Labs that write navigation software need a small indoor mobile robot base: four driven wheels, a closed equipment box, two decks above it and a 3D lidar on top. It works among desks on carpet and hard floors, so it must also travel sideways and turn on the spot. One researcher runs it, straps a laptop and a second computer to it, and changes its battery between sessions.

Two units are given:
- Lidar: 65 × 65 × 60 mm, 0.28 kg, four M3 on 36 × 48 mm, 9 to 27 V, 10 scans a second. It sees from 7° below to 52° above its own plane.
- Computer: 117 × 112 × 54 mm, two M3 95 mm apart, 19 V, 65 W.

The maker is a small machining and sheet workshop. It can make simple hand-loaded tools but no production tooling, and one fitter builds each robot with hand tools.

| Need | Target or limit |
|---|---|
| Volume | 50 a year |
| Payload | 6 kg, in a space of at least 310 × 240 × 50 mm |
| Overall width, length, height | at most 510, 470, 640 mm |
| Mass without payload | at most 22 kg |
| Top speed | at least 1.5 m/s |
| Ramp, fully loaded | 1:12 |
| Uneven floor | all wheels carry load with one wheel 20 mm high |
| Ground clearance | at least 35 mm |
| Supply | 24 V, 2 h at 150 W |
| Outlet for instruments | 110 V, 350 W |
| Stop by hand-held radio button | within 1 m from top speed |
| Lidar's view | floor seen from 1.2 m ahead of the robot |
| Battery change | no tools |

# The design

**What the floor asks of a wheel**

I start with weight. My budget is 16.6 kg, but a tally piece by piece comes nearer 19 kg, so I calculate with 19. With 6 kg of payload that is 25 kg, or 245 N; I call it 62 N a wheel. A payload set 100 mm forward and 100 mm to one side adds roughly 15 N sideways and 11 N forward to the nearest wheel, so the worst wheel carries 88 N on level floor.

The 1:12 ramp takes 245 × 0.083 = 20 N. I allow another 8% of the weight, 20 N, for small rollers on carpet. That makes 40 N, or 0.70 N·m at each wheel of 70 mm radius.

For sideways travel I weigh two layouts. Four steered wheels roll better on carpet, but need eight motors and four steering bearings. Mecanum wheels need four motors and no steering, so I take them and accept the rolling loss.

The drive is a bought 24 V, 35 W brushed motor with a 24:1 planetary gearbox. It gives about 0.95 N·m rated, from 0.057 × 24 × 0.7, and 1.6 N·m at the current limit. At 240 rpm the robot does π × 0.14 × 4 = 1.76 m/s.

Each unit is 52 mm across and 146 mm long. Two stand back to back with 6 mm between them, so the gearbox faces are 298 mm apart. Wheel centres sit 54 mm further out. The result is 450 mm over the wheels and 458 mm over the bolt heads, so I need no belts or bevel gears to meet 510.

The wheel hangs straight on the gearbox shaft. At the gearbox face, 88 N × 54 mm plus 23 N of side thrust × 70 mm gives 6.4 N·m. The two output bearings are rated 630 N at 12 mm, which is 7.5 N·m. An emergency stop can put 4 N·m on a wheel, hence 57 N of side thrust. If the rear wheels lift, a front one also carries 123 + 15 = 138 N, and the face sees 11.4 N·m, for under 0.1 s. That is past the rating, so it stays open: the gearbox's maker has to allow so short a load, or the wheel needs an outer bearing, for which 510 − 458 = 52 mm of width is left. Either way it has to be tested.

Diameter follows from clearance. The lowest fixed part is the motor plate, 29 mm below the axle. A 140 mm wheel leaves 41 mm; a 120 mm wheel would leave 31 and fail.

**Fifteen rollers and bent tabs**

The rollers lie at 45° and are barrel-shaped, 17 mm at the crown. With 15 of them, contact passes to the next roller 131.5 × sin 45° × sin 12° = 19.3 mm from the middle, just at the rounded end of a 39 mm tread. With 14 it would need 20.7 mm, and the wheel would thump.

Machined seats at 45° would need angled set-ups for every roller. Instead I laser-cut 2 mm 5052 aluminium plates and bend 15 tabs on each. The alloy takes a 2 mm bend radius. Both plates of a wheel are alike; a turned spacer centres them and a 6 mm dowel lines up their tabs.

Each tread is natural rubber, moulded on a turned aluminium core in one hand-loaded two-plate tool. Two bronze bushes run on a ground stainless axle. The axle is 0.4 mm longer than the roller with its bushes, so tightening the tab screws cannot pinch it.

A turned hub, keyed to the shaft, is pulled against the shaft's shoulder by an end screw. That fixes the track.

**Keeping four wheels down**

If one mecanum wheel lifts, the robot veers. A rigid frame lifts one on any bump. Springs at each wheel would cure that, but let the decks and lidar sway. I let the whole rear axle rock about a fore-and-aft pin, 4° each way. Over a 406 mm track that is 28 mm between the rear wheels. Rubber buffers meet the floor plate at the ends.

One milled aluminium beam, 298 × 30 × 25 mm, serves both axles. The rear one turns on two bronze bushes over a steel sleeve, held between two milled bearers. I limit the M8 pivot bolt to 10 kN, so that the sleeve's 60 mm² sees 166 N/mm². The front beam bolts up against 13 mm pads.

The 5 mm motor plates carry the wheels' load in bending. At the beam's lower edge, (88 × 54 + 23 × 98) / 125 mm³ = 56 N/mm². The emergency stop's 138 N and 57 N make it 104 N/mm², well within the 275 or so at which 6061-T6 yields.

**The box and what fills it**

A folded aluminium tub would be stiff, but it conducts beside battery leads and hides its fixings from the fitter. I use flat 3 mm phenolic plates, routed and screwed to small tapped blocks. Converter and inverter then go onto the side plates at the bench. Bearers, pads and deck blocks are screwed to the side plates too, so the floor is not the only load path.

The pack lies low between the axles: 25.2 V, 18 Ah, 454 Wh. Wheelbase is 276 mm because the pack's rear holder ends 5 mm short of the bearers' screw heads; 10 mm less would use that up.

The shelf above carries computer, motor controller, fuse block and stop receiver. A full pack reaches 29.4 V, above the lidar's 27 V, so the lidar is fed from the 19 V converter. Two fans blow 30 m³/h along the converter and inverter fins and out through the floor. 100 W of loss warms that air by 10 K.

Each motor has one six-core cable, rising through grommets to a keyed plug. The rear leads leave the motors near the pivot, so rocking moves them only about 3 mm.

**Decks and the lidar's view**

The lidar's centre stands about 554 mm up. Level, its lowest ray meets the floor 4.5 m away. Tilted 10° forward, it sees floor from 1.6 m ahead of the wheels, still too far. At 20° it is 0.9 m.

The upper deck must not bounce in time with the 10 Hz scan. As a 358 mm strip of 3 mm aluminium, slots ignored, its stiffness is 48 × 69,000 × 603 / 358³ = 44 N/mm. With 0.9 kg on it, that is about 35 Hz. Phenolic, near 7 GPa, would land around 11 Hz. So both decks are laser-cut aluminium, powder coated.

**Building and opening it**

The fitter screws both axles to the floor plate, adds the loaded side plates, slides in the shelf from the rear, then fits deck blocks, front wall and decks. Wheels go on next, then battery and panel.

For a battery change, two latches open, the rear panel lifts off its hooks and draws back 180 mm on its leads, and one connector frees it. The pack's leads unplug by hand, and two thumb screws release its holder. I size the latch keepers for a 100 N tug on the panel.

**Verdicts**

- Payload: met. 344 × 268 mm between the posts, 58 mm between deck screw heads and the lidar bracket's screw ends. Carried over 298 mm by only the 92 mm of deck beside the slots, 6 kg makes 59 × 298 / 4 / 138 mm³ = 32 N/mm², far below yield. The load sits on those heads, so it wants a mat.
- Size: 458 × 416 × 575 mm, met without the rear bumper, which has 470 − 416 = 54 mm to fit into, and without the side strips, which have 26 mm each.
- Mass: met by tally, 19 kg; to be weighed.
- Speed: met, 1.76 m/s at rated speed.
- Ramp: 0.70 of 0.95 N·m; carpet loss to be tested.
- Uneven floor: met, 28 mm.
- Clearance: met, 41 mm under the motor plates.
- Run time: met, 454 / 150 = 3 h.
- Outlet: met, 400 W inverter. At 350 W on top of the robot's own 150 W the pack lasts under an hour, and the outlet is inside the panel: a lead is plugged in with the panel off, and leaves through the notch in its top edge.
- Stop: I estimate 0.3 to 0.75 m with the windings shorted; to be tested fully loaded, as the first jerk may also lift the rear wheels. The controller therefore has to ease the brake, shorting the windings in timed pulses at first, which the model doesn't have yet, and the test sets those pulses so that the rear wheels stay down; if radio and relay take 0.2 s, 0.65 m is left, which asks 1.76² / 1.3 = 2.4 m/s². The long end of my estimate falls short of that, so the test must count from the press of the button, and top speed come down toward 1.5 m/s if the robot overruns 1 m.
- Lidar's view: met, 0.9 m.
- Battery change: met, no tools.
- Volume: not shown. Every tool is simple and hand-loaded, but 50 robots take 3,000 treads and 6,000 bent tabs a year; moulding, bending and the fitter's hours have to be timed.

I accept some weak spots, though not where someone could be hurt. Tilting the lidar blinds it behind to anything lower than 13° above the horizontal, and there is no bumper. A contact bumper across the rear must trip the stop, and speed backward be capped so that the robot halts within its give. There is no parking brake, so the robot may creep if left on a ramp. Two rubber chocks must come with it, to go below its downhill wheels before it is left there; they are still missing from the model, and have to be tried on 1:12 with full payload. The roller bushes are open to carpet fibre; a long run on carpet must settle before release whether they need seals. Rollers pass at 60 Hz at full speed, so near 1 m/s they may excite the upper deck; that needs a test, and the deck a stiffener if they do.

**It can run into people**

Nothing makes the robot stop by itself when it backs into someone, so that need is missed. The rear bumper and its speed cap aren't in the model that follows, and they hold up its release. Nor does anything stop it sideways, where the lidar looks only 7° below the horizontal: the sides need contact strips, with (510 − 458) / 2 = 26 mm for each, less if the wheels get outer bearings, and a speed cap to suit. They hold up release too. Shorted windings brake less the slower they turn: at the long end of my estimate even 0.1 m/s takes 750 × 0.1 / 1.76 = 43 mm, most of the 54 mm left for the bumper and more than a side strip has. Their give, the caps and the brake have to be worked out together, and so do their leads to the stop relay. Length, width and mass have to be worked out again with bumper and strips, and the panel must still come off over the bumper.

design.py (build123d, millimetres) builds the pieces and their assembly, and ends with product, the parts list, where each made piece names the folder of its shop programs. Its other words: bodies: what moves as one, the first standing still; joins: how the copies of a body hold; joints: a tree, each at 0 in the pose drawn; after: joints that move first; holds_by: the pair that keeps a setting, or hand, or load; stops: copies that meet at the end of a range; couples: gears, screws, belts and cables; rolls: how it runs on the floor; cables: drawn only; order: each copy with the way it comes from, and how far; show: about six seconds of the product at work; comes_out: pulls right out; along: threaded on before the wire is fixed; carries: the load of its use; yearly: how many are made in a year; spec: the ratings, loads, sizes and flows of such a product; drives: what moves each axis; tools: tool points with their payload; unit: two parts of one bought reducer or screw. Part 1 of 3:

FILE: design.py
"""Indoor research robot on four mecanum wheels. x to the right, y forward, z up."""

from math import cos, radians, sin, sqrt, tan

from build123d import *


# ---------------------------------------------------------------- sizes

# Screws: clearance hole, tap drill and pitch by thread. Those in tapped metal take medium thread lock, the others locking nuts
CLEAR = {2: 2.4, 3: 3.4, 4: 4.5, 5: 5.5}
CORE = {3: 2.5, 4: 3.3, 5: 4.2}
PITCH = {2: 0.4, 3: 0.5, 4: 0.7, 5: 0.8, 8: 1.25}
SIDES = (-1, 1)

# Running gear
WHEEL_D, TRACK, WHEELBASE = 140, 406, 276
AXLE_Z = WHEEL_D / 2

# Mecanum wheel
WHEEL_W, WHEEL_SHEET, WHEEL_BEND_R = 44, 2, 2
ROLLERS, ROLLER_ANGLE, ROLLER_D = 15, 45, 17
ROLLER_CIRCLE = (WHEEL_D - ROLLER_D) / 2
ROLLER_CROWN = 2 * ROLLER_CIRCLE + ROLLER_D / 2  # the arc that keeps the wheel's outline round
TREAD_L = 39
CORE_D, CORE_L = 11, 40.6
CORE_GROOVE_D, CORE_GROOVE_W, CORE_GROOVE_AT = 10, 3, 6  # one from each end; the tread keys into them
CORE_GROOVES_Z = [s * (CORE_L / 2 - CORE_GROOVE_AT - CORE_GROOVE_W / 2) for s in SIDES]
BUSH_BORE, BUSH_D, BUSH_L, BUSH_FLANGE_D, BUSH_FLANGE = 5, 8, 6, 10, 1
BUSH_TIGHT = 0.03  # a sintered bush is s7 in an H7 seat
ROLLER_AXLE_D, ROLLER_AXLE_L, ROLLER_AXLE_TAP = 4.96, 43, 7  # 0.4 of end play
TAB_W, TAB_RELIEF = 9, 2.5
WHEEL_GAP = WHEEL_W - 2 * WHEEL_SHEET
TAB_CORNER = ROLLER_AXLE_L / sqrt(2) - WHEEL_GAP / 2
TAB_SETBACK = WHEEL_BEND_R * tan(radians(ROLLER_ANGLE / 2))
TAB_ROOT = TAB_CORNER - TAB_SETBACK  # where the bend begins
TAB_REACH = WHEEL_GAP / sqrt(2) - ROLLER_AXLE_L / 2 - TAB_SETBACK  # from the bend's end to the hole
WHEEL_BOLTS, WHEEL_BOLT_CIRCLE, WHEEL_BOLT_START = 6, 44, 30
PLATE_BORE = 35.05
DOWEL_D, DOWEL_L, DOWEL_TIGHT, DOWEL_PLAY, HUB_DOWEL_D = 6, 50, 0.02, 0.03, 6.3  # ISO 2338
DOWEL_AT = (WHEEL_BOLT_CIRCLE / 2, 0)  # on the line about which a plate is turned over
SPACER_D, SPACER_BORE, SPIGOT_D, SPIGOT_L, SPACER_HOLE_D = 54, 32, 35, 1.7, 5.5
SPACER_WAIST_D, SPACER_FLANGE = 37, 6
HUB_FLANGE_D, HUB_FLANGE, HUB_BOSS_D, HUB_BOSS = 54, 5, 25, 19
HUB_COLLAR_D, HUB_COLLAR = 19, 4
HUB_L = HUB_FLANGE + HUB_BOSS + HUB_COLLAR
END_WASHER_D, END_WASHER, END_SEAT_D = 18, 3, 18.5
HUB_PILOT_D, HUB_PILOT = 31.9, 4
HUB_SCREW_AT, HUB_SCREW_L = 16, 6  # from the wheel's face
KEYWAY_TO = 7.8  # DIN 6885
LEAD_IN, SEAT_LEAD_IN = 0.5, 0.3

# Gearmotor, 52 mm planetary: face with four M5 on a 40 circle, pilot 32, shaft 12 with a key DIN 6885 A 4 x 4 x 16 and an end thread DIN 332 M4
MOTOR_D, MOTOR_L, GEARBOX_L, ENCODER_CAP_L = 52, 146, 31, 7
MOTOR_PILOT_D, MOTOR_PILOT, MOTOR_BOLT_CIRCLE, MOTOR_TAP = 32, 3, 40, 9
SHAFT_D, SHAFT_FIT, SHAFT_L, SHAFT_TAP = 12, 0.02, 25, 12
JOURNAL_D, OUTPUT_BEARING_D, OUTPUT_BEARING_W, OUTPUT_BEARINGS_Z = 15, 28, 7, (-24, -4)  # two 6902
KEY_W, KEY_L, KEY_AT, KEY_TOP = 4, 16, 15, 7.5
FLUX_RING_D, FLUX_RING_AT, FLUX_RING_L = 54, 48, 17
MOTOR_LEAD_AT, GEAR_RATIO = 132, 24

# Box
SHEET = 3
HALF = 149  # to the side plates' inner faces
SKIRT_Y, SKIRT_Z, ROOF_Z, LEAN = 191, 111, 347, 16
SHAFT_SHOULDER = TRACK / 2 - WHEEL_W / 2 - HUB_L - HALF  # from the gearbox face
WALL_H, FLOOR_Z, FLOOR_END = 243, 136, 182
SHELF_Z, SHELF_REAR, SHELF_FRONT = 255, -85, 146
CUTTER_R = 3  # inside corners of routed plates
BLOCK, BLOCK_L, BLOCK_PITCH = 12, 36, 22
FLOOR_BLOCKS_Y, SHELF_BLOCKS_Y, WALL_BLOCKS_V = (-50, 50), (-60, 95), (70, 190)
BLOCK_X = HALF - BLOCK / 2
VENTS, VENT_PITCH, VENT_W, VENT_L, VENT_V = 9, 16, 7, 50, 190
FAN_W, FAN_T, FAN_BORE, FAN_PITCH, FAN_U, FAN_V = 60, 25, 57, 50, 102, 112  # in line with the fins of inverter and converter
GRILLE_PITCH, GRILLE_L = 10, (36, 52, 56, 52, 36)
OUTLETS_X, OUTLET_L = (98, 111, 124), 70  # in the floor
GROMMET_HOLE, GROMMET_D, GROMMET_BORE, GROMMET_LIP = 16, 20, 8, 2  # the bare hole passes a motor's plug
MOTOR_LEAD_X, MOTOR_LEAD_Y = 80, 62
FLOOR_GROMMETS = [(sx * MOTOR_LEAD_X, sy * MOTOR_LEAD_Y) for sy in SIDES for sx in SIDES]
SHELF_GROMMETS = [*FLOOR_GROMMETS, (71, -30), (71, -8), (105, 100), (-86, 10)]

# Axles: the front one is fixed
BEAM_W, BEAM_H, PIVOT_Z = 30, 25, 110.5
BEAM_TOP = PIVOT_Z + BEAM_H / 2
BEAM_WINDOW_D, BEAM_WINDOWS_X, BEAM_SEATS_X = 19, (26, 48, 70, 92), (108, 128)
BEAM_END_PITCH, BEAM_TAP = 16, 11
MOTOR_PLATE, MOTOR_PLATE_D, MOTOR_PLATE_BLEND = 5, 58, 8
NOTCH_W = BEAM_W + 4  # in the side plates, round the motor plates
PIVOT_D, PIVOT_BUSH_D, PIVOT_BUSH_L, PIVOT_FLANGE_D, PIVOT_FLANGE = 12, 18, 12, 24, 3  # ISO 2795
PIVOT_TIGHT, PIVOT_PLAY, PIVOT_END_PLAY, PIVOT_HOLE_D, PIVOT_WASHER = 0.04, 0.05, 0.5, 8.2, 1.6
LAND_W, LAND_L, THRUST_WASHER = 29, 30, 2  # the beam is milled to this width under the flanges
SLEEVE_L = LAND_W + 2 * PIVOT_FLANGE + PIVOT_END_PLAY
BEARER, BEARER_END, BEARER_BOSS_R, BEARER_TAP = 12, FLOOR_Z - BEAM_TOP, 11, 9
BEARER_SCREWS_X = (-110, -35, 35, 110)
BEARER_AT = (SLEEVE_L + BEARER) / 2 + THRUST_WASHER
AXLE_PAD, PAD_WINDOW_D, PAD_WINDOW_PITCH = (48, 62, BEARER_END), 20, 34
BUFFER_D, BUFFER_H, ROCK = 14, 5, 4

# Decks
DECK_W, DECK_L, DECK_R = 406, 268, 18
POST_AF, POST_L, POST_X, POST_Y, POST_TAP = 12, 71, 179, 120, 12
UPPER_Z = ROOF_Z + SHEET + POST_L
DECK_SLOT_W, OUTER_SLOT_L, INNER_SLOT_X, INNER_SLOT_L = 6, 196, 73, 176
DECK_SCREWS_X, DECK_BLOCK_Y, DECK_SCREW_PITCH = (84, 110), 87, 34
DECK_BLOCK_L, DECK_BLOCK_W, DECK_BLOCK_H, DECK_BLOCK_PITCH = 72, 50, 12, 30
DECK_BLOCK_WINDOW_D, DECK_BLOCK_WINDOWS_X, DECK_BLOCK_TAP = 25, (97, 127), 9
LOWER_SPARE_HOLES = [(169, -45), (169, 12), (38, 12), (52, -110), (52, 110)]  # on both sides
UPPER_SPARE_HOLES = [(169, -45), (169, 12), (113, -52), (113, 89), (85, -58)]

# Lidar bracket
BRACKET_SHEET, BRACKET_W = 4, 92
PLATFORM_Y, PLATFORM_Z, PLATFORM_L, LIDAR_TILT = 14, 517, 78, 20  # the middle of its top face
LEG_FOOT, LEG_BAR, LEG_RAIL = 90, 14, 25
ANGLE, ANGLE_T, ANGLE_L, ANGLE_HOLE_AT, ANGLE_LEG_PITCH, ANGLE_BASE_PITCH = 20, 3, 48, 12.5, 14, 34
ANGLE_X = BRACKET_W / 2 - ANGLE_HOLE_AT
SINK_D = 9  # ISO 10642 M4

# Lidar: base with four M3 on 36 x 48, M12 plug
LIDAR_W, LIDAR_H, LIDAR_BODY_H, LIDAR_COLLAR_H, DOME_D = 65, 60, 30, 7, 42
LIDAR_HOLES, LIDAR_TAP, LIDAR_PLUG_Z, LIDAR_PLUG_L = (36, 48), 5, 14, 48
LIDAR_BASE_H, LIDAR_LID_H, LIDAR_SEAM, LIDAR_FLANGE, LIDAR_FLANGE_SCREWS = 5, 5, 0.6, (24, 18), (19, 13)

# Access panel: u to the right, v up along it, w outward from its inner face
PANEL_W, PANEL_H, PANEL_POINT = 2 * (HALF + SHEET), 240, 14
CABLE_NOTCH_W, CABLE_NOTCH_H = 125, 22
PANEL_HOLE_D = 8
PANEL_HOLES = [(-122, 209), (-122, 162), (122, 209), (122, 162), (-102, 83), (-102, 27), (38, 83), (38, 27), (-25.5, 146.5)]
SWITCH_AT, SWITCH_HOLE, SWITCH_SQUARE, SWITCH_DEPTH = (57.5, 171), 56, 51, 30
SWITCH_COVER = (50, 40, 16)  # over its studs
KNOB_D, KNOB_AT, KNOB_H, CAP_D, CAP_POINTER = 48, 6, 12, 39, 5
CONNECTOR_AT, CONNECTOR_PITCH = (-46.5, 155.5), 13.5
CONNECTOR, CONNECTOR_PLUG, CONNECTOR_ENTRY = (34, 62, 18), (30, 30, 14), 8
SOCKET_AT, SOCKET_CAP, SOCKET_HOLE, SOCKET_PITCH = (108, 48), (42, 15), (22, 12), 33
FOOT_U, FOOT_SCREWS_V = 60, (24, 50)
FOOT_W, FOOT_BODY, FOOT_RIM, PANEL_RISE = 12, 10, 8, 28  # the panel comes off backward and upward at that angle
# Feet and floor, measured ahead of the floor plate's rear edge
FOOT_NOTCH, FOOT_FLARE, FOOT_FLARE_L, FOOT_PLAY = 14, 3.5, 5, 0.5
HOOK_SLOT, HOOK_SLOT_W, HOOK, HOOK_DEPTH, HOOK_ANGLE, TOE_NOSE = (22, 38), 18, (27, 30), 2.5, 60, (4, 7)
LATCH_U, LATCH_V, LATCH_SLOT_W, LATCH_SLOT_V = 141.5, 135, 7, (90, 137)
LATCH_PIVOT_W, LATCH_SCREW_V, LATCH_SCREW_PITCH, LATCH_SWING = 6.5, 8, 6, 45
KEEPER_D, KEEPER_L, KEEPER_V, KEEPER_W, KEEPER_TAP = 6, 13, LATCH_V - 1, -8, 7  # past the lever's pin, so that a pull shuts the latch

# Equipment inside the box, all of it
BATTERY, BATTERY_R, BATTERY_SOCKETS_Z, PAD_T = (116, 150, 72), 5, 45, 2
HOLDER_SHEET, HOLDER_BEND_R, HOLDER_W, HOLDER_PLAY, HOLDER_WINDOW = 2, 2, 108, 0.5, (88, 24)
HOLDER_FOOT, HOLDER_SCREW_AT, HOLDER_SCREW_PITCH, HOLDER_SLOT = 28, 17, 76, 9
HOLDER_LIP, HOLDER_FLARE, HOLDER_EAR, HOLDER_EAR_Z = 14, 15, 14, (22, 52)
HOLDER_Y, HOLDER_EAR_X = BATTERY[1] / 2 + HOLDER_PLAY, BATTERY[0] / 2 + HOLDER_PLAY
HOLDER_H = PAD_T + BATTERY[2] - BATTERY_R + (BATTERY_R - (HOLDER_PLAY + BATTERY_R) * sin(radians(HOLDER_FLARE))) / cos(radians(HOLDER_FLARE))  # the lip lies on the pack's edge
MAIN_FUSE, MAIN_FUSE_AT, CHARGE_FUSE, CHARGE_FUSE_AT, FUSE_HOLES = (62, 22, 26), (-97, -92), (48, 18, 22), (97, -92), 34
UNIT_Z, UNIT_HOLES = 191, (80, 54)  # converter and inverter share one hole pattern
CONVERTER, INVERTER = (100, 74, 32), (150, 76, 48)
COMPUTER, COMPUTER_AT, COMPUTER_HOLES = (117, 112, 54), (0, 72), 95
FUSE_BLOCK, FUSE_BLOCK_AT, FUSE_BLOCK_HOLES = (52, 90, 22), (118, 0), 60
SPLITTER, SPLITTER_AT, SPLITTER_HOLES = (24, 50, 18), (-118, -5), 36
RECEIVER, RECEIVER_AT, RECEIVER_HOLES = (30, 56, 20), (-122, 68), 42
SENDER, SENDER_AT, SENDER_HOLES = (28, 90, 16), (55, -5), 72
BOARD, BOARD_AT, BOARD_HOLES, BOARD_HOLE_D, BOARD_R = (120, 80, 1.6), (0, -35), (110, 70), 3.2, 3
STANDOFF_L, CASE_TAP = 15, 8
LIDAR_CABLE_D, CLAMP_AT, CLAMP_DROP = 7, (-52, -101), 18
MOTOR_SOCKETS = [(sx * 53, sy * 16) for sy in SIDES for sx in SIDES]
SUPPLY_SOCKET, SUPPLY_PIN_PITCH, SUPPLY_PIN_D = (24, 32), 7.2, 4.5  # XT60
USB_SOCKET, USB_LEG_PITCH, USB_LEG_D = (0, -32), 12.04, 2.3  # USB-B
STOP_SOCKET, PLUG_H = (-43, 32), 22

# ---------------------------------------------------------------- frames and places

X, Y, Z = Vector(1, 0, 0), Vector(0, 1, 0), Vector(0, 0, 1)
BASE = (Align.CENTER, Align.CENTER, Align.MIN)
TOP = (Align.CENTER, Align.CENTER, Align.MAX)
FLIP = Rot(180, 0, 0)


def frame(origin, z_dir, x_dir=None):
    return Location(Plane(origin=origin, x_dir=x_dir, z_dir=z_dir))


def point(place, x=0, y=0, z=0):
    return (place * Pos(x, y, z)).position


def way(place, x=0, y=0, z=1):
    return (point(place, x, y, z) - place.position).normalized()


def grid(x_pitch, y_pitch, at=(0, 0)):
    return [(at[0] + sx * x_pitch / 2, at[1] + sy * y_pitch / 2) for sy in SIDES for sx in SIDES]


def pair(x_pitch, y_pitch, at=(0, 0)):
    return [(at[0] + s * x_pitch / 2, at[1] + s * y_pitch / 2) for s in SIDES]


def ring(diameter, count, start):
    return [(diameter / 2 * cos(radians(a)), diameter / 2 * sin(radians(a))) for a in (start + k * 360 / count for k in range(count))]


def both_sides(holes):
    return [(s * x, y) for s in SIDES for x, y in holes]


REAR = Pos(0, -SKIRT_Y, SKIRT_Z) * Rot(90 - LEAN, 0, 0)
FRONT = Rot(0, 0, 180) * REAR
PLATFORM = Pos(0, PLATFORM_Y, PLATFORM_Z) * Rot(-LIDAR_TILT, 0, 0)
UPPER_TOP = Pos(0, 0, UPPER_Z + SHEET)
FLOOR_TOP = Pos(0, 0, FLOOR_Z + SHEET)
SHELF_TOP = Pos(0, 0, SHELF_Z + SHEET)
CONTROLLER = SHELF_TOP * Pos(*BOARD_AT, STANDOFF_L)
CLAMP = Pos(*CLAMP_AT, ROOF_Z - CLAMP_DROP) * Rot(0, 0, -25)
PIVOT = frame((0, -WHEELBASE / 2, PIVOT_Z), Y, X)

# Corners in the order rear left, rear right, front left, front right; z of each frame points outboard, x down
CORNERS = [(sx, sy) for sy in SIDES for sx in SIDES]
CORNER_NAMES = ["rear left", "rear right", "front left", "front right"]
HANDS = [-sx * sy for sx, sy in CORNERS]  # the top rollers form an X
DRIVES = [frame((sx * HALF, sy * WHEELBASE / 2, AXLE_Z), X * sx, -Z) for sx, sy in CORNERS]
MOTORS = [frame(place.position, X * sx, Y * -sy) for place, (sx, sy) in zip(DRIVES, CORNERS)]
WHEELS = [place * Pos(0, 0, TRACK / 2 - HALF) for place in DRIVES]
ROLLER_PLACES = [place * Rot(0, 0, k * 360 / ROLLERS) * Pos(ROLLER_CIRCLE, 0, 0) * Rot(-hand * ROLLER_ANGLE, 0, 0) for place, hand in zip(WHEELS, HANDS) for k in range(ROLLERS)]
ENDS = (FLIP, Rot(0, 0, 0))
WHEEL_HOLES = ring(WHEEL_BOLT_CIRCLE, WHEEL_BOLTS, WHEEL_BOLT_START)
MOTOR_HOLES = ring(MOTOR_BOLT_CIRCLE, 4, 45)
MOTOR_PLATE_HOLES = pair(0, BEAM_END_PITCH, (AXLE_Z - PIVOT_Z, 0))

BEARERS_Y = [-WHEELBASE / 2 + s * BEARER_AT for s in SIDES]
BEARER_SCREWS = [(x, y) for y in BEARERS_Y for x in BEARER_SCREWS_X]
AXLE_BOLTS = both_sides([(x, WHEELBASE / 2) for x in BEAM_SEATS_X])
PAD_WINDOWS = pair(0, PAD_WINDOW_PITCH, (sum(BEAM_SEATS_X) / 2 - HALF, 0))
FLOOR_BLOCKS = both_sides([(BLOCK_X, y) for y in FLOOR_BLOCKS_Y])
SHELF_BLOCKS = both_sides([(BLOCK_X, y) for y in SHELF_BLOCKS_Y])
WALL_BLOCKS = both_sides([(BLOCK_X, v) for v in WALL_BLOCKS_V])
POSTS = grid(2 * POST_X, 2 * POST_Y)
DECK_SCREWS = [(sx * x, y) for sx, sy in CORNERS for x in DECK_SCREWS_X for _, y in pair(0, DECK_SCREW_PITCH, (0, sy * DECK_BLOCK_Y))]
ANGLE_SCREWS = grid(2 * ANGLE_X, ANGLE_BASE_PITCH)
FOOT_SCREWS = both_sides([(FOOT_U, v) for v in FOOT_SCREWS_V])
CONNECTOR_SCREWS = [(CONNECTOR_AT[0], CONNECTOR_AT[1] + (k - 1.5) * CONNECTOR_PITCH) for k in range(4)]
FUSE_SCREWS = pair(FUSE_HOLES, 0, MAIN_FUSE_AT) + pair(FUSE_HOLES, 0, CHARGE_FUSE_AT)
HOLDER_SCREWS = grid(HOLDER_SCREW_PITCH, 2 * (HOLDER_Y + HOLDER_SCREW_AT))
FANS = pair(2 * FAN_U, 0, (0, FAN_V))
FAN_SCREWS = [p for at in FANS for p in grid(FAN_PITCH, FAN_PITCH, at)]
LATCH_SCREWS = [p for s in SIDES for p in pair(LATCH_SCREW_PITCH, 0, (s * LATCH_U, LATCH_V + LATCH_SCREW_V))]
SHELF_SCREWS = [*pair(COMPUTER_HOLES, 0, COMPUTER_AT), *pair(0, FUSE_BLOCK_HOLES, FUSE_BLOCK_AT), *pair(0, SPLITTER_HOLES, SPLITTER_AT), *pair(0, RECEIVER_HOLES, RECEIVER_AT),
                *grid(*BOARD_HOLES, BOARD_AT)]


def side_view(place, x=0, y=0, z=0):
    p = point(place, x, y, z)
    return (p.Y, p.Z)


# Holes of a side plate as (y, z), by what they hold
SIDE_HOLES = {
    "floor": [p for y in FLOOR_BLOCKS_Y for p in pair(BLOCK_PITCH, 0, (y, FLOOR_Z + SHEET + BLOCK / 2))] + both_sides([(y, FLOOR_Z - BEARER_END / 2) for y in BEARERS_Y]),
    "shelf": [p for y in SHELF_BLOCKS_Y for p in pair(BLOCK_PITCH, 0, (y, SHELF_Z - BLOCK / 2))],
    "wall": [side_view(FRONT, 0, v + s * BLOCK_PITCH / 2, -BLOCK / 2) for v in WALL_BLOCKS_V for s in SIDES],
    "deck": [p for s in SIDES for p in pair(DECK_BLOCK_PITCH, 0, (s * DECK_BLOCK_Y, ROOF_Z - DECK_BLOCK_H / 2))],
    "unit": grid(*UNIT_HOLES, (0, UNIT_Z)),
}
SIDE_SCREWS = [(kind, sx, hole) for sx in SIDES for kind, holes in SIDE_HOLES.items() for hole in holes]
KEEPER_HOLE = side_view(REAR, 0, KEEPER_V, KEEPER_W)
LEG_HOLES = [side_view(UPPER_TOP, 0, s * ANGLE_LEG_PITCH / 2, ANGLE_HOLE_AT) for s in SIDES] + [side_view(PLATFORM, 0, s * ANGLE_LEG_PITCH / 2, -BRACKET_SHEET - ANGLE_HOLE_AT) for s in SIDES]

# ---------------------------------------------------------------- features


def holes(places, diameter):
    """Discs for round holes, in a sketch of their own."""
    with BuildSketch() as sketch:
        with Locations(*places):
            Circle(diameter / 2)
    return sketch.sketch


def tapped_hole(thread, depth):
    """A blind tapped hole down from z = 0, drilled three pitches deeper than its thread."""
    with BuildPart() as hole:
        Cylinder(thread / 2, depth, align=TOP)
        Cylinder(CORE[thread] / 2, depth + 3 * PITCH[thread], align=TOP)
    return hole.part


def make_sleeve(outside, bore, length):
    with BuildPart() as sleeve:
        Cylinder(outside / 2, length, align=BASE)
        Hole(bore / 2)
    return sleeve.part


# ---------------------------------------------------------------- plates


def make_side_plate():
    """Drawn in (y, z); the notches clear the motor plates."""
    roof = SKIRT_Y - (ROOF_Z - SKIRT_Z) * tan(radians(LEAN))
    with BuildPart() as plate:
        with BuildSketch() as sketch:
            Polygon((-SKIRT_Y, SKIRT_Z), (SKIRT_Y, SKIRT_Z), (roof, ROOF_Z), (-roof, ROOF_Z), align=None)
            fillet(sketch.vertices(), 2)
            with Locations(*pair(WHEELBASE, 0, (0, SKIRT_Z))):
                RectangleRounded(NOTCH_W, 2 * (FLOOR_Z - SKIRT_Z), CUTTER_R, mode=Mode.SUBTRACT)
            add(holes([p for group in SIDE_HOLES.values() for p in group], CLEAR[4]), mode=Mode.SUBTRACT)
            add(holes([KEEPER_HOLE], CLEAR[3]), mode=Mode.SUBTRACT)
        extrude(amount=SHEET)
    return plate.part


def make_floor_plate():
    """Its flared notches guide the panel's feet, the slots ahead of them take their hooks, and the long slots let the fans' air out"""
    half = FOOT_W / 2 + FOOT_PLAY
    right = [(half + FOOT_FLARE, 0), (half, FOOT_FLARE_L), (half, FOOT_NOTCH)]
    with BuildSketch() as notch:
        Polygon(*right, *[(-x, y) for x, y in right[::-1]], align=None)
        fillet(notch.vertices().group_by(Axis.Y)[-1], CUTTER_R)
        with Locations((0, sum(HOOK_SLOT) / 2)):
            RectangleRounded(HOOK_SLOT_W, HOOK_SLOT[1] - HOOK_SLOT[0], CUTTER_R)
    with BuildPart() as plate:
        with BuildSketch():
            RectangleRounded(2 * HALF, 2 * FLOOR_END, 2)
            with Locations(*pair(2 * FOOT_U, 0, (0, -FLOOR_END))):
                add(notch.sketch, mode=Mode.SUBTRACT)
            with Locations(*both_sides([(x, 0) for x in OUTLETS_X])):
                SlotOverall(OUTLET_L, VENT_W, rotation=90, mode=Mode.SUBTRACT)
            add(holes(FLOOR_BLOCKS + BEARER_SCREWS + HOLDER_SCREWS, CLEAR[4]), mode=Mode.SUBTRACT)
            add(holes(AXLE_BOLTS, CLEAR[5]), mode=Mode.SUBTRACT)
            add(holes(FUSE_SCREWS, CLEAR[3]), mode=Mode.SUBTRACT)
            add(holes(FLOOR_GROMMETS, GROMMET_HOLE), mode=Mode.SUBTRACT)
        extrude(amount=SHEET)
    return plate.part


def make_shelf():
    """Carries computer, controller, stop receiver and fuse block"""
    with BuildPart() as plate:
        with BuildSketch():
            with Locations((0, (SHELF_REAR + SHELF_FRONT) / 2)):
                RectangleRounded(2 * HALF - 1, SHELF_FRONT - SHELF_REAR, 4)
            add(holes(SHELF_BLOCKS, CLEAR[4]), mode=Mode.SUBTRACT)
            add(holes(SHELF_SCREWS, CLEAR[3]), mode=Mode.SUBTRACT)
            add(holes(SHELF_GROMMETS, GROMMET_HOLE), mode=Mode.SUBTRACT)
        extrude(amount=SHEET)
    return plate.part


def grille():
    """The slots before and behind a fan."""
    with BuildSketch() as sketch:
        for k, length in enumerate(GRILLE_L):
            with Locations(((k - (len(GRILLE_L) - 1) / 2) * GRILLE_PITCH, 0)):
                SlotOverall(length, VENT_W, rotation=90)
    return sketch.sketch


def make_front_wall():
    """The fans draw air in through its grilles, and the computer blows out through its vents"""
    slots = grille()
    with BuildPart() as plate:
        with BuildSketch():
            RectangleRounded(PANEL_W, WALL_H, 2, align=(Align.CENTER, Align.MIN))
            with Locations((0, VENT_V)), GridLocations(VENT_PITCH, 0, VENTS, 1):
                SlotOverall(VENT_L, VENT_W, rotation=90, mode=Mode.SUBTRACT)
            with Locations(*FANS):
                add(slots, mode=Mode.SUBTRACT)
            add(holes(WALL_BLOCKS + FAN_SCREWS, CLEAR[4]), mode=Mode.SUBTRACT)
        extrude(amount=SHEET)
    return plate.part


def make_access_panel():
    """Its V-shaped lower edge follows the rocking axle; the notch lets it come off under the lidar's cable."""
    half, notch = PANEL_W / 2, CABLE_NOTCH_W / 2
    right = [(half, 0), (half, PANEL_H), (notch + CABLE_NOTCH_H, PANEL_H), (notch, PANEL_H - CABLE_NOTCH_H)]
    with BuildPart() as plate:
        with BuildSketch() as sketch:
            Polygon((0, -PANEL_POINT), *right, *[(-u, v) for u, v in right[::-1]], align=None)
            fillet(sketch.vertices(), CUTTER_R)
            with Locations(*pair(2 * LATCH_U, 0, (0, sum(LATCH_SLOT_V) / 2))):
                SlotOverall(LATCH_SLOT_V[1] - LATCH_SLOT_V[0], LATCH_SLOT_W, rotation=90, mode=Mode.SUBTRACT)
            with Locations(SOCKET_AT):
                RectangleRounded(*SOCKET_HOLE, CUTTER_R, mode=Mode.SUBTRACT)
            add(holes([SWITCH_AT], SWITCH_HOLE), mode=Mode.SUBTRACT)
            add(holes(PANEL_HOLES, PANEL_HOLE_D), mode=Mode.SUBTRACT)
            add(holes(FOOT_SCREWS + grid(SWITCH_SQUARE, SWITCH_SQUARE, SWITCH_AT), CLEAR[4]), mode=Mode.SUBTRACT)
            add(holes(CONNECTOR_SCREWS + pair(SOCKET_PITCH, 0, SOCKET_AT), CLEAR[3]), mode=Mode.SUBTRACT)
            add(holes(LATCH_SCREWS, CLEAR[2]), mode=Mode.SUBTRACT)
        extrude(amount=SHEET)
    return plate.part


def deck_blank():
    """What both decks share: outline, post holes and the slots for straps and sensors."""
    with BuildSketch() as sketch:
        RectangleRounded(DECK_W, DECK_L, DECK_R)
        for x, length in ((POST_X, OUTER_SLOT_L), (INNER_SLOT_X, INNER_SLOT_L)):
            with Locations(*pair(2 * x, 0)):
                SlotOverall(length, DECK_SLOT_W, rotation=90, mode=Mode.SUBTRACT)
        add(holes(POSTS, CLEAR[5]), mode=Mode.SUBTRACT)
    return sketch.sketch


def make_lower_deck():
    with BuildPart() as deck:
        with BuildSketch():
            add(deck_blank())
            add(holes(DECK_SCREWS, CLEAR[5]), mode=Mode.SUBTRACT)
            add(holes(both_sides(LOWER_SPARE_HOLES) + pair(0, SENDER_HOLES, SENDER_AT), CLEAR[3]), mode=Mode.SUBTRACT)
        extrude(amount=SHEET)
    return deck.part


def make_upper_deck():
    with BuildPart() as deck:
        with BuildSketch():
            add(deck_blank())
            add(holes(ANGLE_SCREWS, CLEAR[4]), mode=Mode.SUBTRACT)
            add(holes(both_sides(UPPER_SPARE_HOLES), CLEAR[3]), mode=Mode.SUBTRACT)
        extrude(amount=SHEET)
    return deck.part


def make_lidar_leg():
    """Drawn in (y, z): a frame whose top rail slopes with the platform."""
    foot = UPPER_Z + SHEET
    rear, front = (side_view(PLATFORM, 0, s * PLATFORM_L / 2) for s in SIDES)
    window_rear, window_front = (side_view(PLATFORM, 0, y, -LEG_RAIL) for y in (LEG_BAR - PLATFORM_L / 2 + 4, PLATFORM_L / 2 - LEG_BAR + 6))
    with BuildPart() as leg:
        with BuildSketch() as sketch:
            Polygon((-LEG_FOOT / 2, foot), (LEG_FOOT / 2, foot), front, rear, align=None)
            fillet(sketch.vertices(), 2)
        extrude(amount=BRACKET_SHEET)
        with BuildSketch() as window:
            Polygon((LEG_BAR + 4 - LEG_FOOT / 2, foot + LEG_RAIL), (LEG_FOOT / 2 - LEG_BAR, foot + LEG_RAIL), window_front, window_rear, align=None)
            fillet(window.vertices(), 2 * CUTTER_R)
            add(holes(LEG_HOLES, CLEAR[4]))
        extrude(amount=BRACKET_SHEET, mode=Mode.SUBTRACT)
    return leg.part


def make_lidar_platform():
    """Its top face is z = 0; the angles' screws are sunk under the lidar's edge."""
    with BuildPart() as plate:
        Box(BRACKET_W, PLATFORM_L, BRACKET_SHEET, align=TOP)
        with Locations(*grid(*LIDAR_HOLES)):
            Hole(CLEAR[3] / 2)
        with Locations(*ANGLE_SCREWS):
            CounterSinkHole(CLEAR[4] / 2, SINK_D / 2, counter_sink_angle=90)
    return plate.part


def make_battery_pad():
    with BuildPart() as pad:
        with BuildSketch():
            RectangleRounded(BATTERY[0] - 4, BATTERY[1] - 4, 5)
        extrude(amount=PAD_T)
    return pad.part


def make_battery_holder():
    """One at each end of the pack, which lies toward -y: the upright stops it, the ears hold it sideways, and the flared lip
    wedges it down on its pad as the holder is pushed home in its slots"""
    t, inside, flare = HOLDER_SHEET, HOLDER_BEND_R, radians(HOLDER_FLARE)
    tip = (-HOLDER_LIP * cos(flare), HOLDER_H + HOLDER_LIP * sin(flare))
    shoulder = (t, HOLDER_H + t * tan(radians(90 - HOLDER_FLARE) / 2))

    def corners(sketch, *points):
        return [sketch.vertices().sort_by_distance(p)[0] for p in points]
    with BuildPart() as holder:
        with BuildSketch(Plane.XY.offset(HOLDER_EAR_Z[0])) as ears:
            Polygon((0, 0), (HOLDER_EAR_X, 0), (HOLDER_EAR_X, -HOLDER_EAR), (HOLDER_EAR_X + t, -HOLDER_EAR), (HOLDER_EAR_X + t, t), (0, t), align=None)
            fillet(corners(ears, (HOLDER_EAR_X, 0)), inside)
            fillet(corners(ears, (HOLDER_EAR_X + t, t)), inside + t)
        extrude(amount=HOLDER_EAR_Z[1] - HOLDER_EAR_Z[0])
        mirror(about=Plane.YZ)
        with BuildSketch(Plane.YZ) as section:
            Polygon((HOLDER_FOOT, 0), (HOLDER_FOOT, t), (t, t), shoulder, (tip[0] + t * sin(flare), tip[1] + t * cos(flare)), tip, (0, HOLDER_H), (0, 0), align=None)
            fillet(corners(section, (t, t), (0, HOLDER_H)), inside)
            fillet(corners(section, (0, 0), shoulder), inside + t)
        extrude(amount=HOLDER_W / 2, both=True)
        with BuildSketch(Plane.XZ), Locations((0, PAD_T + BATTERY_SOCKETS_Z)):
            RectangleRounded(*HOLDER_WINDOW, 4)
        extrude(amount=-t, mode=Mode.SUBTRACT)
        with BuildSketch(), Locations(*pair(HOLDER_SCREW_PITCH, 0, (0, HOLDER_SCREW_AT))):
            SlotOverall(HOLDER_SLOT, CLEAR[4], rotation=90)
        extrude(amount=t, mode=Mode.SUBTRACT)
    return holder.part


def make_motor_controller():
    """The bare board"""
    with BuildPart() as board:
        with BuildSketch():
            RectangleRounded(*BOARD[:2], BOARD_R)
            add(holes(grid(*BOARD_HOLES), BOARD_HOLE_D), mode=Mode.SUBTRACT)
            add(holes(pair(SUPPLY_PIN_PITCH, 0, SUPPLY_SOCKET), SUPPLY_PIN_D), mode=Mode.SUBTRACT)
            add(holes(pair(USB_LEG_PITCH, 0, USB_SOCKET), USB_LEG_D), mode=Mode.SUBTRACT)
        extrude(amount=BOARD[2])
    return board.part


# ---------------------------------------------------------------- blocks and posts


def make_corner_block():
    """Two screws from the side plate, one from the plate that meets it"""
    with BuildPart() as block:
        Box(BLOCK_L, BLOCK, BLOCK)
        with Locations(*pair(BLOCK_PITCH, 0)):
            Hole(4 / 2)
        with Locations(Plane.XZ):
            Hole(4 / 2)
    return block.part


def make_deck_block():
    """Its end at x = 0 meets the side plate, its top at z = 0 the lower deck"""
    with BuildPart() as block:
        Box(DECK_BLOCK_L, DECK_BLOCK_W, DECK_BLOCK_H, align=(Align.MAX, Align.CENTER, Align.MAX))
        with Locations(*[p for x in DECK_SCREWS_X for p in pair(0, DECK_SCREW_PITCH, (x - HALF, 0))]):
            Hole(5 / 2)
        with Locations(*[(x - HALF, 0) for x in DECK_BLOCK_WINDOWS_X]):
            Hole(DECK_BLOCK_WINDOW_D / 2)
        with Locations(*[frame((0, y, -DECK_BLOCK_H / 2), X) for _, y in pair(0, DECK_BLOCK_PITCH)]):
            add(tapped_hole(4, DECK_BLOCK_TAP), mode=Mode.SUBTRACT)
    return block.part


def make_deck_post():
    with BuildPart() as post:
        with BuildSketch():
            RegularPolygon(POST_AF / 2, 6, major_radius=False)
        extrude(amount=POST_L)
        with Locations(FLIP, Pos(0, 0, POST_L)):
            add(tapped_hole(5, POST_TAP), mode=Mode.SUBTRACT)
    return post.part


def make_lidar_angle():
    """Stock angle along x, its heel on the axis: the base lies along y, the leg's flange along z."""
    with BuildPart() as angle:
        with BuildSketch(Plane.YZ):
            Rectangle(ANGLE, ANGLE_T, align=Align.MIN)
            Rectangle(ANGLE_T, ANGLE, align=Align.MIN)
        extrude(amount=ANGLE_L / 2, both=True)
        with Locations(*pair(ANGLE_BASE_PITCH, 0, (0, ANGLE_HOLE_AT))):
            Hole(CLEAR[4] / 2)
        with Locations(Plane.XZ), Locations(*pair(ANGLE_LEG_PITCH, 0, (0, ANGLE_HOLE_AT))):
            Hole(CLEAR[4] / 2)
    return angle.part


def on_foot(ahead, height):
    """A point of a foot, given ahead of the floor plate's rear edge and above its top."""
    y, z, lean = SKIRT_Y - FLOOR_END + ahead, FLOOR_Z + SHEET - SKIRT_Z + height, radians(LEAN)
    return (y * sin(lean) + z * cos(lean), y * cos(lean) - z * sin(lean))


def make_panel_foot():
    """x runs up the panel, y away from it. The toe's nose rides up on the floor plate, and its hook drops into the slot there"""
    low, high = FOOT_SCREWS_V[0] - FOOT_RIM, FOOT_SCREWS_V[1] + FOOT_RIM
    instep = (FOOT_SCREWS_V[1] - FOOT_RIM, FOOT_BODY)
    heel = ((FLOOR_Z + SHEET - SKIRT_Z + FOOT_BODY * sin(radians(LEAN))) / cos(radians(LEAN)), FOOT_BODY)
    root = on_foot(HOOK[0] - HOOK_DEPTH / tan(radians(HOOK_ANGLE)), 0)
    toe = [*[on_foot(HOOK_SLOT[1], height) for height in TOE_NOSE[::-1]], *[on_foot(ahead, -HOOK_DEPTH) for ahead in HOOK[::-1]]]
    with BuildPart() as foot:
        with BuildSketch() as sketch:
            Polygon((low, 0), (high, 0), (high, FOOT_BODY), instep, *toe, root, heel, (low, FOOT_BODY), align=None)
            fillet([sketch.vertices().sort_by_distance(p)[0] for p in (instep, root, heel)], CUTTER_R)
        extrude(amount=FOOT_W / 2, both=True)
        with Locations(*[frame((v, 0, 0), -Y) for v in FOOT_SCREWS_V]):
            Hole(4 / 2)
    return foot.part


def make_latch_keeper():
    """The pin that a latch hooks behind"""
    with BuildPart() as keeper:
        Cylinder(KEEPER_D / 2, KEEPER_L, align=TOP)
        chamfer(keeper.edges().sort_by(Axis.Z)[0], LEAD_IN)
        add(tapped_hole(3, KEEPER_TAP), mode=Mode.SUBTRACT)
    return keeper.part


# ---------------------------------------------------------------- axles


def make_axle_beam():
    """One beam serves both axles: the rear one takes bushes and buffers, the front one pads"""
    with BuildPart() as beam:
        Box(2 * HALF, BEAM_W, BEAM_H)
        with Locations(*pair(0, LAND_W + BEAM_W)):
            Box(LAND_L, BEAM_W, BEAM_H, mode=Mode.SUBTRACT)
        with Locations(Plane.XZ):
            Hole(PIVOT_BUSH_D / 2)
        chamfer(beam.edges().filter_by(GeomType.CIRCLE), SEAT_LEAD_IN)
        with Locations(Plane.XZ), Locations(*both_sides([(x, 0) for x in BEAM_WINDOWS_X])):
            Hole(BEAM_WINDOW_D / 2)
        with Locations(*[(x, y, BEAM_H / 2) for x, y in both_sides([(x, 0) for x in BEAM_SEATS_X])]):
            add(tapped_hole(5, BEAM_TAP), mode=Mode.SUBTRACT)
        with Locations(*[frame((s * HALF, y, 0), X * s) for s in SIDES for _, y in pair(0, BEAM_END_PITCH)]):
            add(tapped_hole(5, BEAM_TAP), mode=Mode.SUBTRACT)
    return beam.part


def make_pivot_bearer():
    """A cross member under the floor, about the pivot"""
    top = FLOOR_Z - PIVOT_Z
    right = [(2 * BEARER_BOSS_R, -BEARER_BOSS_R), (6 * BEARER_BOSS_R, top - BEARER_END), (HALF, top - BEARER_END), (HALF, top)]
    with BuildPart() as bearer:
        with BuildSketch() as sketch:
            Polygon(*right, *[(-x, y) for x, y in right[::-1]], align=None)
            fillet([v for v in sketch.vertices() if abs(v.X) < HALF - 1], 2 * BEARER_BOSS_R)
        extrude(amount=BEARER / 2, both=True)
        Hole(PIVOT_HOLE_D / 2)
        with Locations(*[frame((x, top, 0), Y) for x in BEARER_SCREWS_X], *[frame((s * HALF, top - BEARER_END / 2, 0), X * s) for s in SIDES]):
            add(tapped_hole(4, BEARER_TAP), mode=Mode.SUBTRACT)
    return bearer.part


def make_motor_plate():
    """About the wheel's axis, x down: the gearbox face meets z = 0."""
    top = AXLE_Z - BEAM_TOP
    with BuildPart() as plate:
        with BuildSketch() as sketch:
            Circle(MOTOR_PLATE_D / 2)
            Rectangle(-top, BEAM_W, align=(Align.MAX, Align.CENTER))
            fillet([v for v in sketch.vertices() if top + 1 < v.X < 0], MOTOR_PLATE_BLEND)
            fillet(sketch.vertices().group_by(Axis.X)[0], 2)
        extrude(amount=MOTOR_PLATE)
        Hole(MOTOR_PILOT_D / 2)
        with Locations(*MOTOR_HOLES, *MOTOR_PLATE_HOLES):
            Hole(CLEAR[5] / 2)
    return plate.part


def make_pivot_sleeve():
    """The bolt clamps it between the thrust washers; the bushes run on it, and its length sets their end play"""
    return make_sleeve(PIVOT_D, PIVOT_HOLE_D, SLEEVE_L)


def make_axle_pad():
    """Sets the front beam level with the rear one, and leads a knock into the side plate at x = 0"""
    with BuildPart() as pad:
        Box(*AXLE_PAD, align=(Align.MAX, Align.CENTER, Align.MAX))
        with Locations(*[(x - HALF, 0) for x in BEAM_SEATS_X]):
            Hole(CLEAR[5] / 2)
        with Locations(*PAD_WINDOWS):
            Hole(PAD_WINDOW_D / 2)
        with Locations(*[frame((0, s * BEARER_AT, -BEARER_END / 2), X) for s in SIDES]):
            add(tapped_hole(4, BEARER_TAP), mode=Mode.SUBTRACT)
    return pad.part


# ---------------------------------------------------------------- wheels


def wheel_plate_outline(tab=0.0, bore=PLATE_BORE):
    """The flat disc with one petal a roller; each petal runs on by tab, as it does in the blank."""
    outer, inner = ROLLER_CIRCLE + TAB_W / 2, ROLLER_CIRCLE - TAB_W / 2
    slot, step = inner - TAB_RELIEF, radians(360 / ROLLERS)
    rim = sqrt(outer**2 + TAB_ROOT**2)
    heel = (slot, slot * tan(step))
    with BuildLine() as petal:
        Line((slot / cos(step), 0), (rim, 0))
        RadiusArc((rim, 0), (outer, TAB_ROOT), -rim)
        if tab:
            Line((outer, TAB_ROOT), (outer, TAB_ROOT + tab))
            ThreePointArc((outer, TAB_ROOT + tab), (ROLLER_CIRCLE, TAB_ROOT + tab + TAB_W / 2), (inner, TAB_ROOT + tab))
        else:
            Line((outer, TAB_ROOT), (inner, TAB_ROOT))
        Line((inner, TAB_ROOT + tab), (inner, TAB_ROOT - 0.5))
        ThreePointArc((inner, TAB_ROOT - 0.5), (inner - TAB_RELIEF / 2, TAB_ROOT - 0.5 - TAB_RELIEF / 2), (slot, TAB_ROOT - 0.5))
        Line((slot, TAB_ROOT - 0.5), heel)
    with BuildSketch() as sketch:
        with BuildLine():
            add([edge.rotate(Axis.Z, k * 360 / ROLLERS) for k in range(ROLLERS) for edge in petal.edges()])
        make_face()
        Circle(bore / 2, mode=Mode.SUBTRACT)
        add(holes(WHEEL_HOLES, CLEAR[4]), mode=Mode.SUBTRACT)
    return sketch.sketch


def wheel_tab():
    """One tab, bent up from the petal's end."""
    hinge = Axis((0, TAB_ROOT, WHEEL_SHEET + WHEEL_BEND_R), X)
    with BuildPart() as tab:
        with BuildSketch(Plane.XZ.offset(-TAB_ROOT)):
            with Locations((ROLLER_CIRCLE, WHEEL_SHEET / 2)):
                Rectangle(TAB_W, WHEEL_SHEET)
        revolve(axis=hinge, revolution_arc=ROLLER_ANGLE)
        with BuildSketch(Plane(Pos(hinge.position) * Rot(ROLLER_ANGLE, 0, 0) * Pos(ROLLER_CIRCLE, TAB_REACH, -WHEEL_SHEET - WHEEL_BEND_R))):
            Rectangle(TAB_W, TAB_REACH, align=(Align.CENTER, Align.MAX))
            Circle(TAB_W / 2)
            Circle(CLEAR[3] / 2, mode=Mode.SUBTRACT)
        extrude(amount=WHEEL_SHEET)
    return tab.part


def make_left_hand_plate():
    """Both plates of a wheel are alike; the outer face is z = 0."""
    outline, tab = wheel_plate_outline(), wheel_tab()
    with BuildPart() as plate:
        extrude(outline, amount=WHEEL_SHEET, dir=Z)
        with Locations(DOWEL_AT):
            Hole((DOWEL_D + DOWEL_PLAY) / 2)
        with PolarLocations(0, ROLLERS):
            add(tab)
    return plate.part


def make_right_hand_plate():
    left = make_left_hand_plate()
    with BuildPart() as plate:
        add(mirror(left, Plane.XZ, mode=Mode.PRIVATE))
    return plate.part


def make_wheel_spacer():
    """Its spigots centre the plates and its dowel sets their tabs in line; its bore takes the hub's pilot"""
    with BuildPart() as spacer:
        Cylinder(SPIGOT_D / 2, WHEEL_GAP + 2 * SPIGOT_L)
        chamfer(spacer.edges().filter_by(GeomType.CIRCLE), SEAT_LEAD_IN)
        Cylinder(SPACER_WAIST_D / 2, WHEEL_GAP)
        with Locations(*[(0, 0, s * (WHEEL_GAP - SPACER_FLANGE) / 2) for s in SIDES]):
            Cylinder(SPACER_D / 2, SPACER_FLANGE)
        Hole(SPACER_BORE / 2)
        with Locations(*WHEEL_HOLES):
            Hole(SPACER_HOLE_D / 2)
        with Locations(DOWEL_AT):
            Hole((DOWEL_D - DOWEL_TIGHT) / 2)
    return spacer.part


def make_hub():
    """The wheel meets z = 0. The key drives it, and the shaft's end screw clamps its collar on the shaft's shoulder; the set screw takes up the bore's play."""
    with BuildPart() as hub:
        Cylinder(HUB_FLANGE_D / 2, HUB_FLANGE, align=TOP)
        Cylinder(HUB_BOSS_D / 2, HUB_FLANGE + HUB_BOSS, align=TOP)
        Cylinder(HUB_COLLAR_D / 2, HUB_L, align=TOP)
        Cylinder(HUB_PILOT_D / 2, HUB_PILOT, align=BASE)
        Hole(SHAFT_D / 2)
        rims = [level.sort_by(SortBy.RADIUS) for level in hub.edges().filter_by(GeomType.CIRCLE).group_by(Axis.Z)]
        chamfer([rims[1][-1], rims[-1][-1]], LEAD_IN)
        chamfer(hub.edges().filter_by(GeomType.CIRCLE).group_by(Axis.Z)[0].sort_by(SortBy.RADIUS)[0], SEAT_LEAD_IN)
        with Locations((0, 0, HUB_PILOT)):
            Hole(END_SEAT_D / 2, END_WASHER)
        Box(KEYWAY_TO, KEY_W, 2 * HUB_L, align=(Align.MIN, Align.CENTER, Align.CENTER), mode=Mode.SUBTRACT)
        with Locations(*WHEEL_HOLES):
            Hole(CLEAR[4] / 2)
        with Locations(DOWEL_AT):
            Hole(HUB_DOWEL_D / 2)
        with Locations(frame((0, 0, -HUB_SCREW_AT), -X)):
            Cylinder(5 / 2, HUB_BOSS_D, align=BASE, mode=Mode.SUBTRACT)
    return hub.part


def groove_rings():
    """The grooves of a roller's core, which its tread fills."""
    with BuildPart() as rings:
        with Locations(*[(0, 0, z) for z in CORE_GROOVES_Z]):
            Cylinder(CORE_D / 2, CORE_GROOVE_W)
        Hole(CORE_GROOVE_D / 2)
    return rings.part


def make_roller_tread():
    """A barrel of rubber, vulcanised on its primed core and keyed into its grooves."""
    end = ROLLER_D / 2 - ROLLER_CROWN + sqrt(ROLLER_CROWN**2 - (TREAD_L / 2) ** 2)
    with BuildPart() as tread:
        with BuildSketch(Plane.XZ) as section:
            with BuildLine():
                Polyline((end, TREAD_L / 2), (CORE_D / 2, TREAD_L / 2), (CORE_D / 2, -TREAD_L / 2), (end, -TREAD_L / 2))
                ThreePointArc((end, -TREAD_L / 2), (ROLLER_D / 2, 0), (end, TREAD_L / 2))
            make_face()
            fillet(section.vertices().group_by(Axis.X)[-1], 0.6)
        revolve(axis=Axis.Z)
        add(groove_rings())
    return tread.part


def make_roller_core():
    with BuildPart() as core:
        Cylinder(CORE_D / 2, CORE_L)
        Hole(BUSH_D / 2)
        chamfer(core.edges().filter_by(GeomType.CIRCLE).group_by(SortBy.RADIUS)[0], SEAT_LEAD_IN)
        add(groove_rings(), mode=Mode.SUBTRACT)
    return core.part


def make_roller_axle():
    """Holds the two tabs apart, so that its screws cannot pinch the roller"""
    with BuildPart() as axle:
        Cylinder(ROLLER_AXLE_D / 2, ROLLER_AXLE_L)
        chamfer(axle.edges().filter_by(GeomType.CIRCLE), SEAT_LEAD_IN)
        with Locations(*[end * Pos(0, 0, ROLLER_AXLE_L / 2) for end in ENDS]):
            add(tapped_hole(3, ROLLER_AXLE_TAP), mode=Mode.SUBTRACT)
    return axle.part


# ---------------------------------------------------------------- bought: standard parts


def hexagon(across_flats):
    with BuildSketch() as sketch:
        RegularPolygon(across_flats / 2, 6, major_radius=False)
    return sketch.sketch


def make_cap_screw(thread, length):
    """ISO 4762"""
    head, key = {2: (3.8, 1.5), 3: (5.5, 2.5), 4: (7, 3), 5: (8.5, 4), 8: (13, 6)}[thread]
    with BuildPart() as screw:
        Cylinder(head / 2, thread, align=BASE)
        Cylinder(thread / 2, length, align=TOP)
        extrude(Pos(0, 0, thread) * hexagon(key), amount=-0.55 * thread, mode=Mode.SUBTRACT)
    return screw.part


def make_button_screw(thread, length):
    """ISO 7380"""
    head, key = {3: (5.7, 2), 4: (7.6, 2.5), 5: (9.5, 3)}[thread]
    with BuildPart() as screw:
        Cone(head / 2, 0.3 * head, 0.55 * thread, align=BASE)
        Cylinder(thread / 2, length, align=TOP)
        extrude(Pos(0, 0, 0.55 * thread) * hexagon(key), amount=-0.35 * thread, mode=Mode.SUBTRACT)
    return screw.part


def make_sunk_screw(thread, length):
    """ISO 10642"""
    with BuildPart() as screw:
        Cone(thread / 2, 1.12 * thread, 0.62 * thread, align=TOP)
        Cylinder(thread / 2, length, align=TOP)
    return screw.part

def make_set_screw(thread, length):
    """ISO 4026"""
    with BuildPart() as screw:
        Cylinder(thread / 2, length, align=TOP)
        extrude(hexagon(thread / 2), amount=-0.6 * thread, mode=Mode.SUBTRACT)
    return screw.part


def make_nut(thread):
    """ISO 10511"""
    flats, height, overall = {4: (7, 3.2, 5), 8: (13, 6.8, 9.2)}[thread]
    with BuildPart() as nut:
        extrude(hexagon(flats), amount=height)
        Cylinder(0.47 * flats, overall, align=BASE)
        Hole(thread / 2)
    return nut.part


def make_thumb_screw():
    """DIN 464 M4 x 10"""
    with BuildPart() as screw:
        add([bore(4, -10, 0), bore(8, 0, 6), bore(16, 6, 9.5)])
    return screw.part


def make_anchor_nut():
    """M4, bonded under the floor plate"""
    with BuildPart() as nut:
        add([bore(16, 0, 1), bore(7, 0, 5)])
        Hole(4 / 2)
    return nut.part


def make_dowel():
    """ISO 2338"""
    with BuildPart() as dowel:
        Cylinder(DOWEL_D / 2, DOWEL_L, align=BASE)
        chamfer(dowel.edges().filter_by(GeomType.CIRCLE), 0.6)
    return dowel.part


def flanged(outside, bore, length, flange_d, flange):
    """A flanged ring whose flange stands on z = 0."""
    with BuildPart() as ring_:
        Cylinder(flange_d / 2, flange, align=BASE)
        Cylinder(outside / 2, length - flange, align=TOP)
        Hole(bore / 2)
    return ring_.part


def make_roller_bush():
    return flanged(BUSH_D + BUSH_TIGHT, BUSH_BORE, BUSH_L, BUSH_FLANGE_D, BUSH_FLANGE)


def make_pivot_bush():
    return flanged(PIVOT_BUSH_D + PIVOT_TIGHT, PIVOT_D + PIVOT_PLAY, PIVOT_BUSH_L, PIVOT_FLANGE_D, PIVOT_FLANGE)


def make_buffer():
    with BuildPart() as buffer:
        Cylinder(BUFFER_D / 2, BUFFER_H, align=BASE)
        Cylinder(5 / 2, 8, align=TOP)
    return buffer.part


def make_grommet():
    with BuildPart() as grommet:
        Cylinder(GROMMET_HOLE / 2, SHEET, align=BASE)
        with Locations((0, 0, -GROMMET_LIP), (0, 0, SHEET)):
            Cylinder(GROMMET_D / 2, GROMMET_LIP, align=BASE)
        Hole(GROMMET_BORE / 2)
    return grommet.part


def make_cable_clamp():
    """About the cable, which lies along x; it takes a pull off the lidar's lead"""
    with BuildPart() as clamp:
        Cylinder(LIDAR_CABLE_D / 2 + 1.5, 8, rotation=(0, 90, 0))
        Box(8, 4, CLAMP_DROP, align=BASE)
        with Locations((0, 0, CLAMP_DROP)):
            Box(19, 19, 2, align=TOP)
        Cylinder(LIDAR_CABLE_D / 2, 8, rotation=(0, 90, 0), mode=Mode.SUBTRACT)
    return clamp.part


def make_board_standoff():
    with BuildPart() as standoff:
        extrude(hexagon(5.5), amount=STANDOFF_L)
        Hole(3 / 2)
    return standoff.part


# ---------------------------------------------------------------- bought: gearmotor


def bore(diameter, start, end):
    with BuildPart() as room:
        with Locations((0, 0, start)):
            Cylinder(diameter / 2, end - start, align=BASE)
    return room.part


def make_gearbox():
    """Bearing head and the mouth of the ring gear."""
    with BuildPart() as case:
        Cylinder(MOTOR_D / 2, GEARBOX_L, align=TOP)
        Cylinder((MOTOR_PILOT_D - 0.1) / 2, MOTOR_PILOT, align=BASE)
        add([bore(44, -GEARBOX_L, OUTPUT_BEARINGS_Z[0]), bore(OUTPUT_BEARING_D, OUTPUT_BEARINGS_Z[0], MOTOR_PILOT)], mode=Mode.SUBTRACT)
        with Locations(*MOTOR_HOLES):
            Cylinder(5 / 2, MOTOR_TAP + 1, align=TOP, mode=Mode.SUBTRACT)
    return case.part


def make_output_bearing():
    return make_sleeve(OUTPUT_BEARING_D, JOURNAL_D + 0.04, OUTPUT_BEARING_W)


def make_output_shaft():
    """The key looks toward +x."""
    with BuildPart() as shaft:
        add(bore(SHAFT_D - SHAFT_FIT, 0, SHAFT_L))
        chamfer(shaft.edges().sort_by(Axis.Z)[-1], LEAD_IN)
        add([bore(JOURNAL_D, -25, SHAFT_SHOULDER), bore(41, -29, -24.5)])
        with Locations((0, 0, -29)), PolarLocations(13.5, 3):
            Cylinder(8.2, 13, align=TOP)
        with BuildSketch(Plane.YZ), Locations((0, KEY_AT)):
            SlotOverall(KEY_L, KEY_W - SHAFT_FIT, rotation=90)
        extrude(amount=KEY_TOP)
        with Locations((0, 0, SHAFT_L)):
            Hole(4 / 2, SHAFT_TAP)
    return shaft.part


def make_motor_stator():
    """Ring gear, aluminium adapter flange, can with ferrite magnets, and brush end."""
    end = ENCODER_CAP_L - MOTOR_L
    with BuildPart() as can:
        add(bore(MOTOR_D, end, -GEARBOX_L))
        add([bore(5.1, end, -GEARBOX_L), bore(44, -50, -GEARBOX_L), bore(38, -104, -54), bore(48, -122, -104), bore(48, end, -127)], mode=Mode.SUBTRACT)
        with Locations(frame((MOTOR_D / 2 - 1, 0, -MOTOR_LEAD_AT), X)):
            Cylinder(4, 4, align=BASE)
    return can.part


def make_flux_ring():
    with BuildPart() as sleeve:
        add(bore(FLUX_RING_D, -FLUX_RING_AT - FLUX_RING_L, -FLUX_RING_AT))
        add(bore(MOTOR_D, -MOTOR_L, 0), mode=Mode.SUBTRACT)
    return sleeve.part


def make_armature():
    """Sun gear, stack, commutator and the encoder's magnet on one shaft."""
    with BuildPart() as rotor:
        add([bore(5, -141, -30), bore(10.2, -42, -30), bore(37, -100, -58), bore(13, -118, -106), bore(18, -141, -137)])
    return rotor.part


def make_encoder_board():
    with BuildPart() as board:
        add(bore(48, -135.6, -134))
        add(bore(8, -MOTOR_L, 0), mode=Mode.SUBTRACT)
    return board.part


def make_encoder_cap():
    with BuildPart() as cap:
        add(bore(MOTOR_D, -MOTOR_L, ENCODER_CAP_L - MOTOR_L))
        fillet(cap.edges().sort_by(Axis.Z)[0], 1.5)
        add(bore(48, 1.5 - MOTOR_L, ENCODER_CAP_L - MOTOR_L), mode=Mode.SUBTRACT)
    return cap.part


# ---------------------------------------------------------------- bought: lidar


def make_lidar_body():
    with BuildPart() as body:
        with BuildSketch():
            RectangleRounded(LIDAR_W, LIDAR_W, 8)
        extrude(amount=LIDAR_BASE_H)
        with BuildSketch(Plane.XY.offset(LIDAR_BASE_H)):
            RectangleRounded(LIDAR_W - 3, LIDAR_W - 2, 9)
        with BuildSketch(Plane.XY.offset(LIDAR_BODY_H)):
            RectangleRounded(LIDAR_W - 9, LIDAR_W - 4, 12)
        loft()
        with Locations((0, 0, LIDAR_BODY_H)):
            Cone(DOME_D / 2 + 6, DOME_D / 2 + 2, LIDAR_COLLAR_H, align=BASE)
        for turn in (0, 90, 180):  # cooling fins on the sides and the front
            with Locations(Rot(0, 0, turn) * Pos(LIDAR_W / 2, 0, 7)), GridLocations(0, 5, 1, 7):
                Box(13, 2.5, LIDAR_BODY_H - 7, align=BASE, mode=Mode.SUBTRACT)
        with BuildSketch(Plane.XY.offset(LIDAR_BODY_H - LIDAR_LID_H)):  # the lid's seam
            Rectangle(LIDAR_W, LIDAR_W)
            RectangleRounded(LIDAR_W - 9, LIDAR_W - 5, 12, mode=Mode.SUBTRACT)
        extrude(amount=LIDAR_SEAM, mode=Mode.SUBTRACT)
        with Locations(frame((0, -LIDAR_W / 2, LIDAR_PLUG_Z), -Y, X)):  # the socket's flange and its four screws
            Box(*LIDAR_FLANGE, 4, align=TOP)
            with Locations(*grid(*LIDAR_FLANGE_SCREWS)):
                Cylinder(1.7, 1.2, align=BASE)
            Cylinder(5.5, 4, align=BASE)
        add(bore(26, 10, LIDAR_BODY_H + LIDAR_COLLAR_H), mode=Mode.SUBTRACT)
        extrude(frame((0, -LIDAR_W / 2 - 3, LIDAR_PLUG_Z), -Y, X) * hexagon(13), amount=3)  # the coupling nut
        with Locations(frame((0, -LIDAR_W / 2 - 6, LIDAR_PLUG_Z), -Y)):
            Cylinder(7.5, 6, align=BASE)
        with Locations(*grid(*LIDAR_HOLES)):
            Cylinder(3 / 2, LIDAR_TAP + 1, align=BASE, mode=Mode.SUBTRACT)
    return body.part
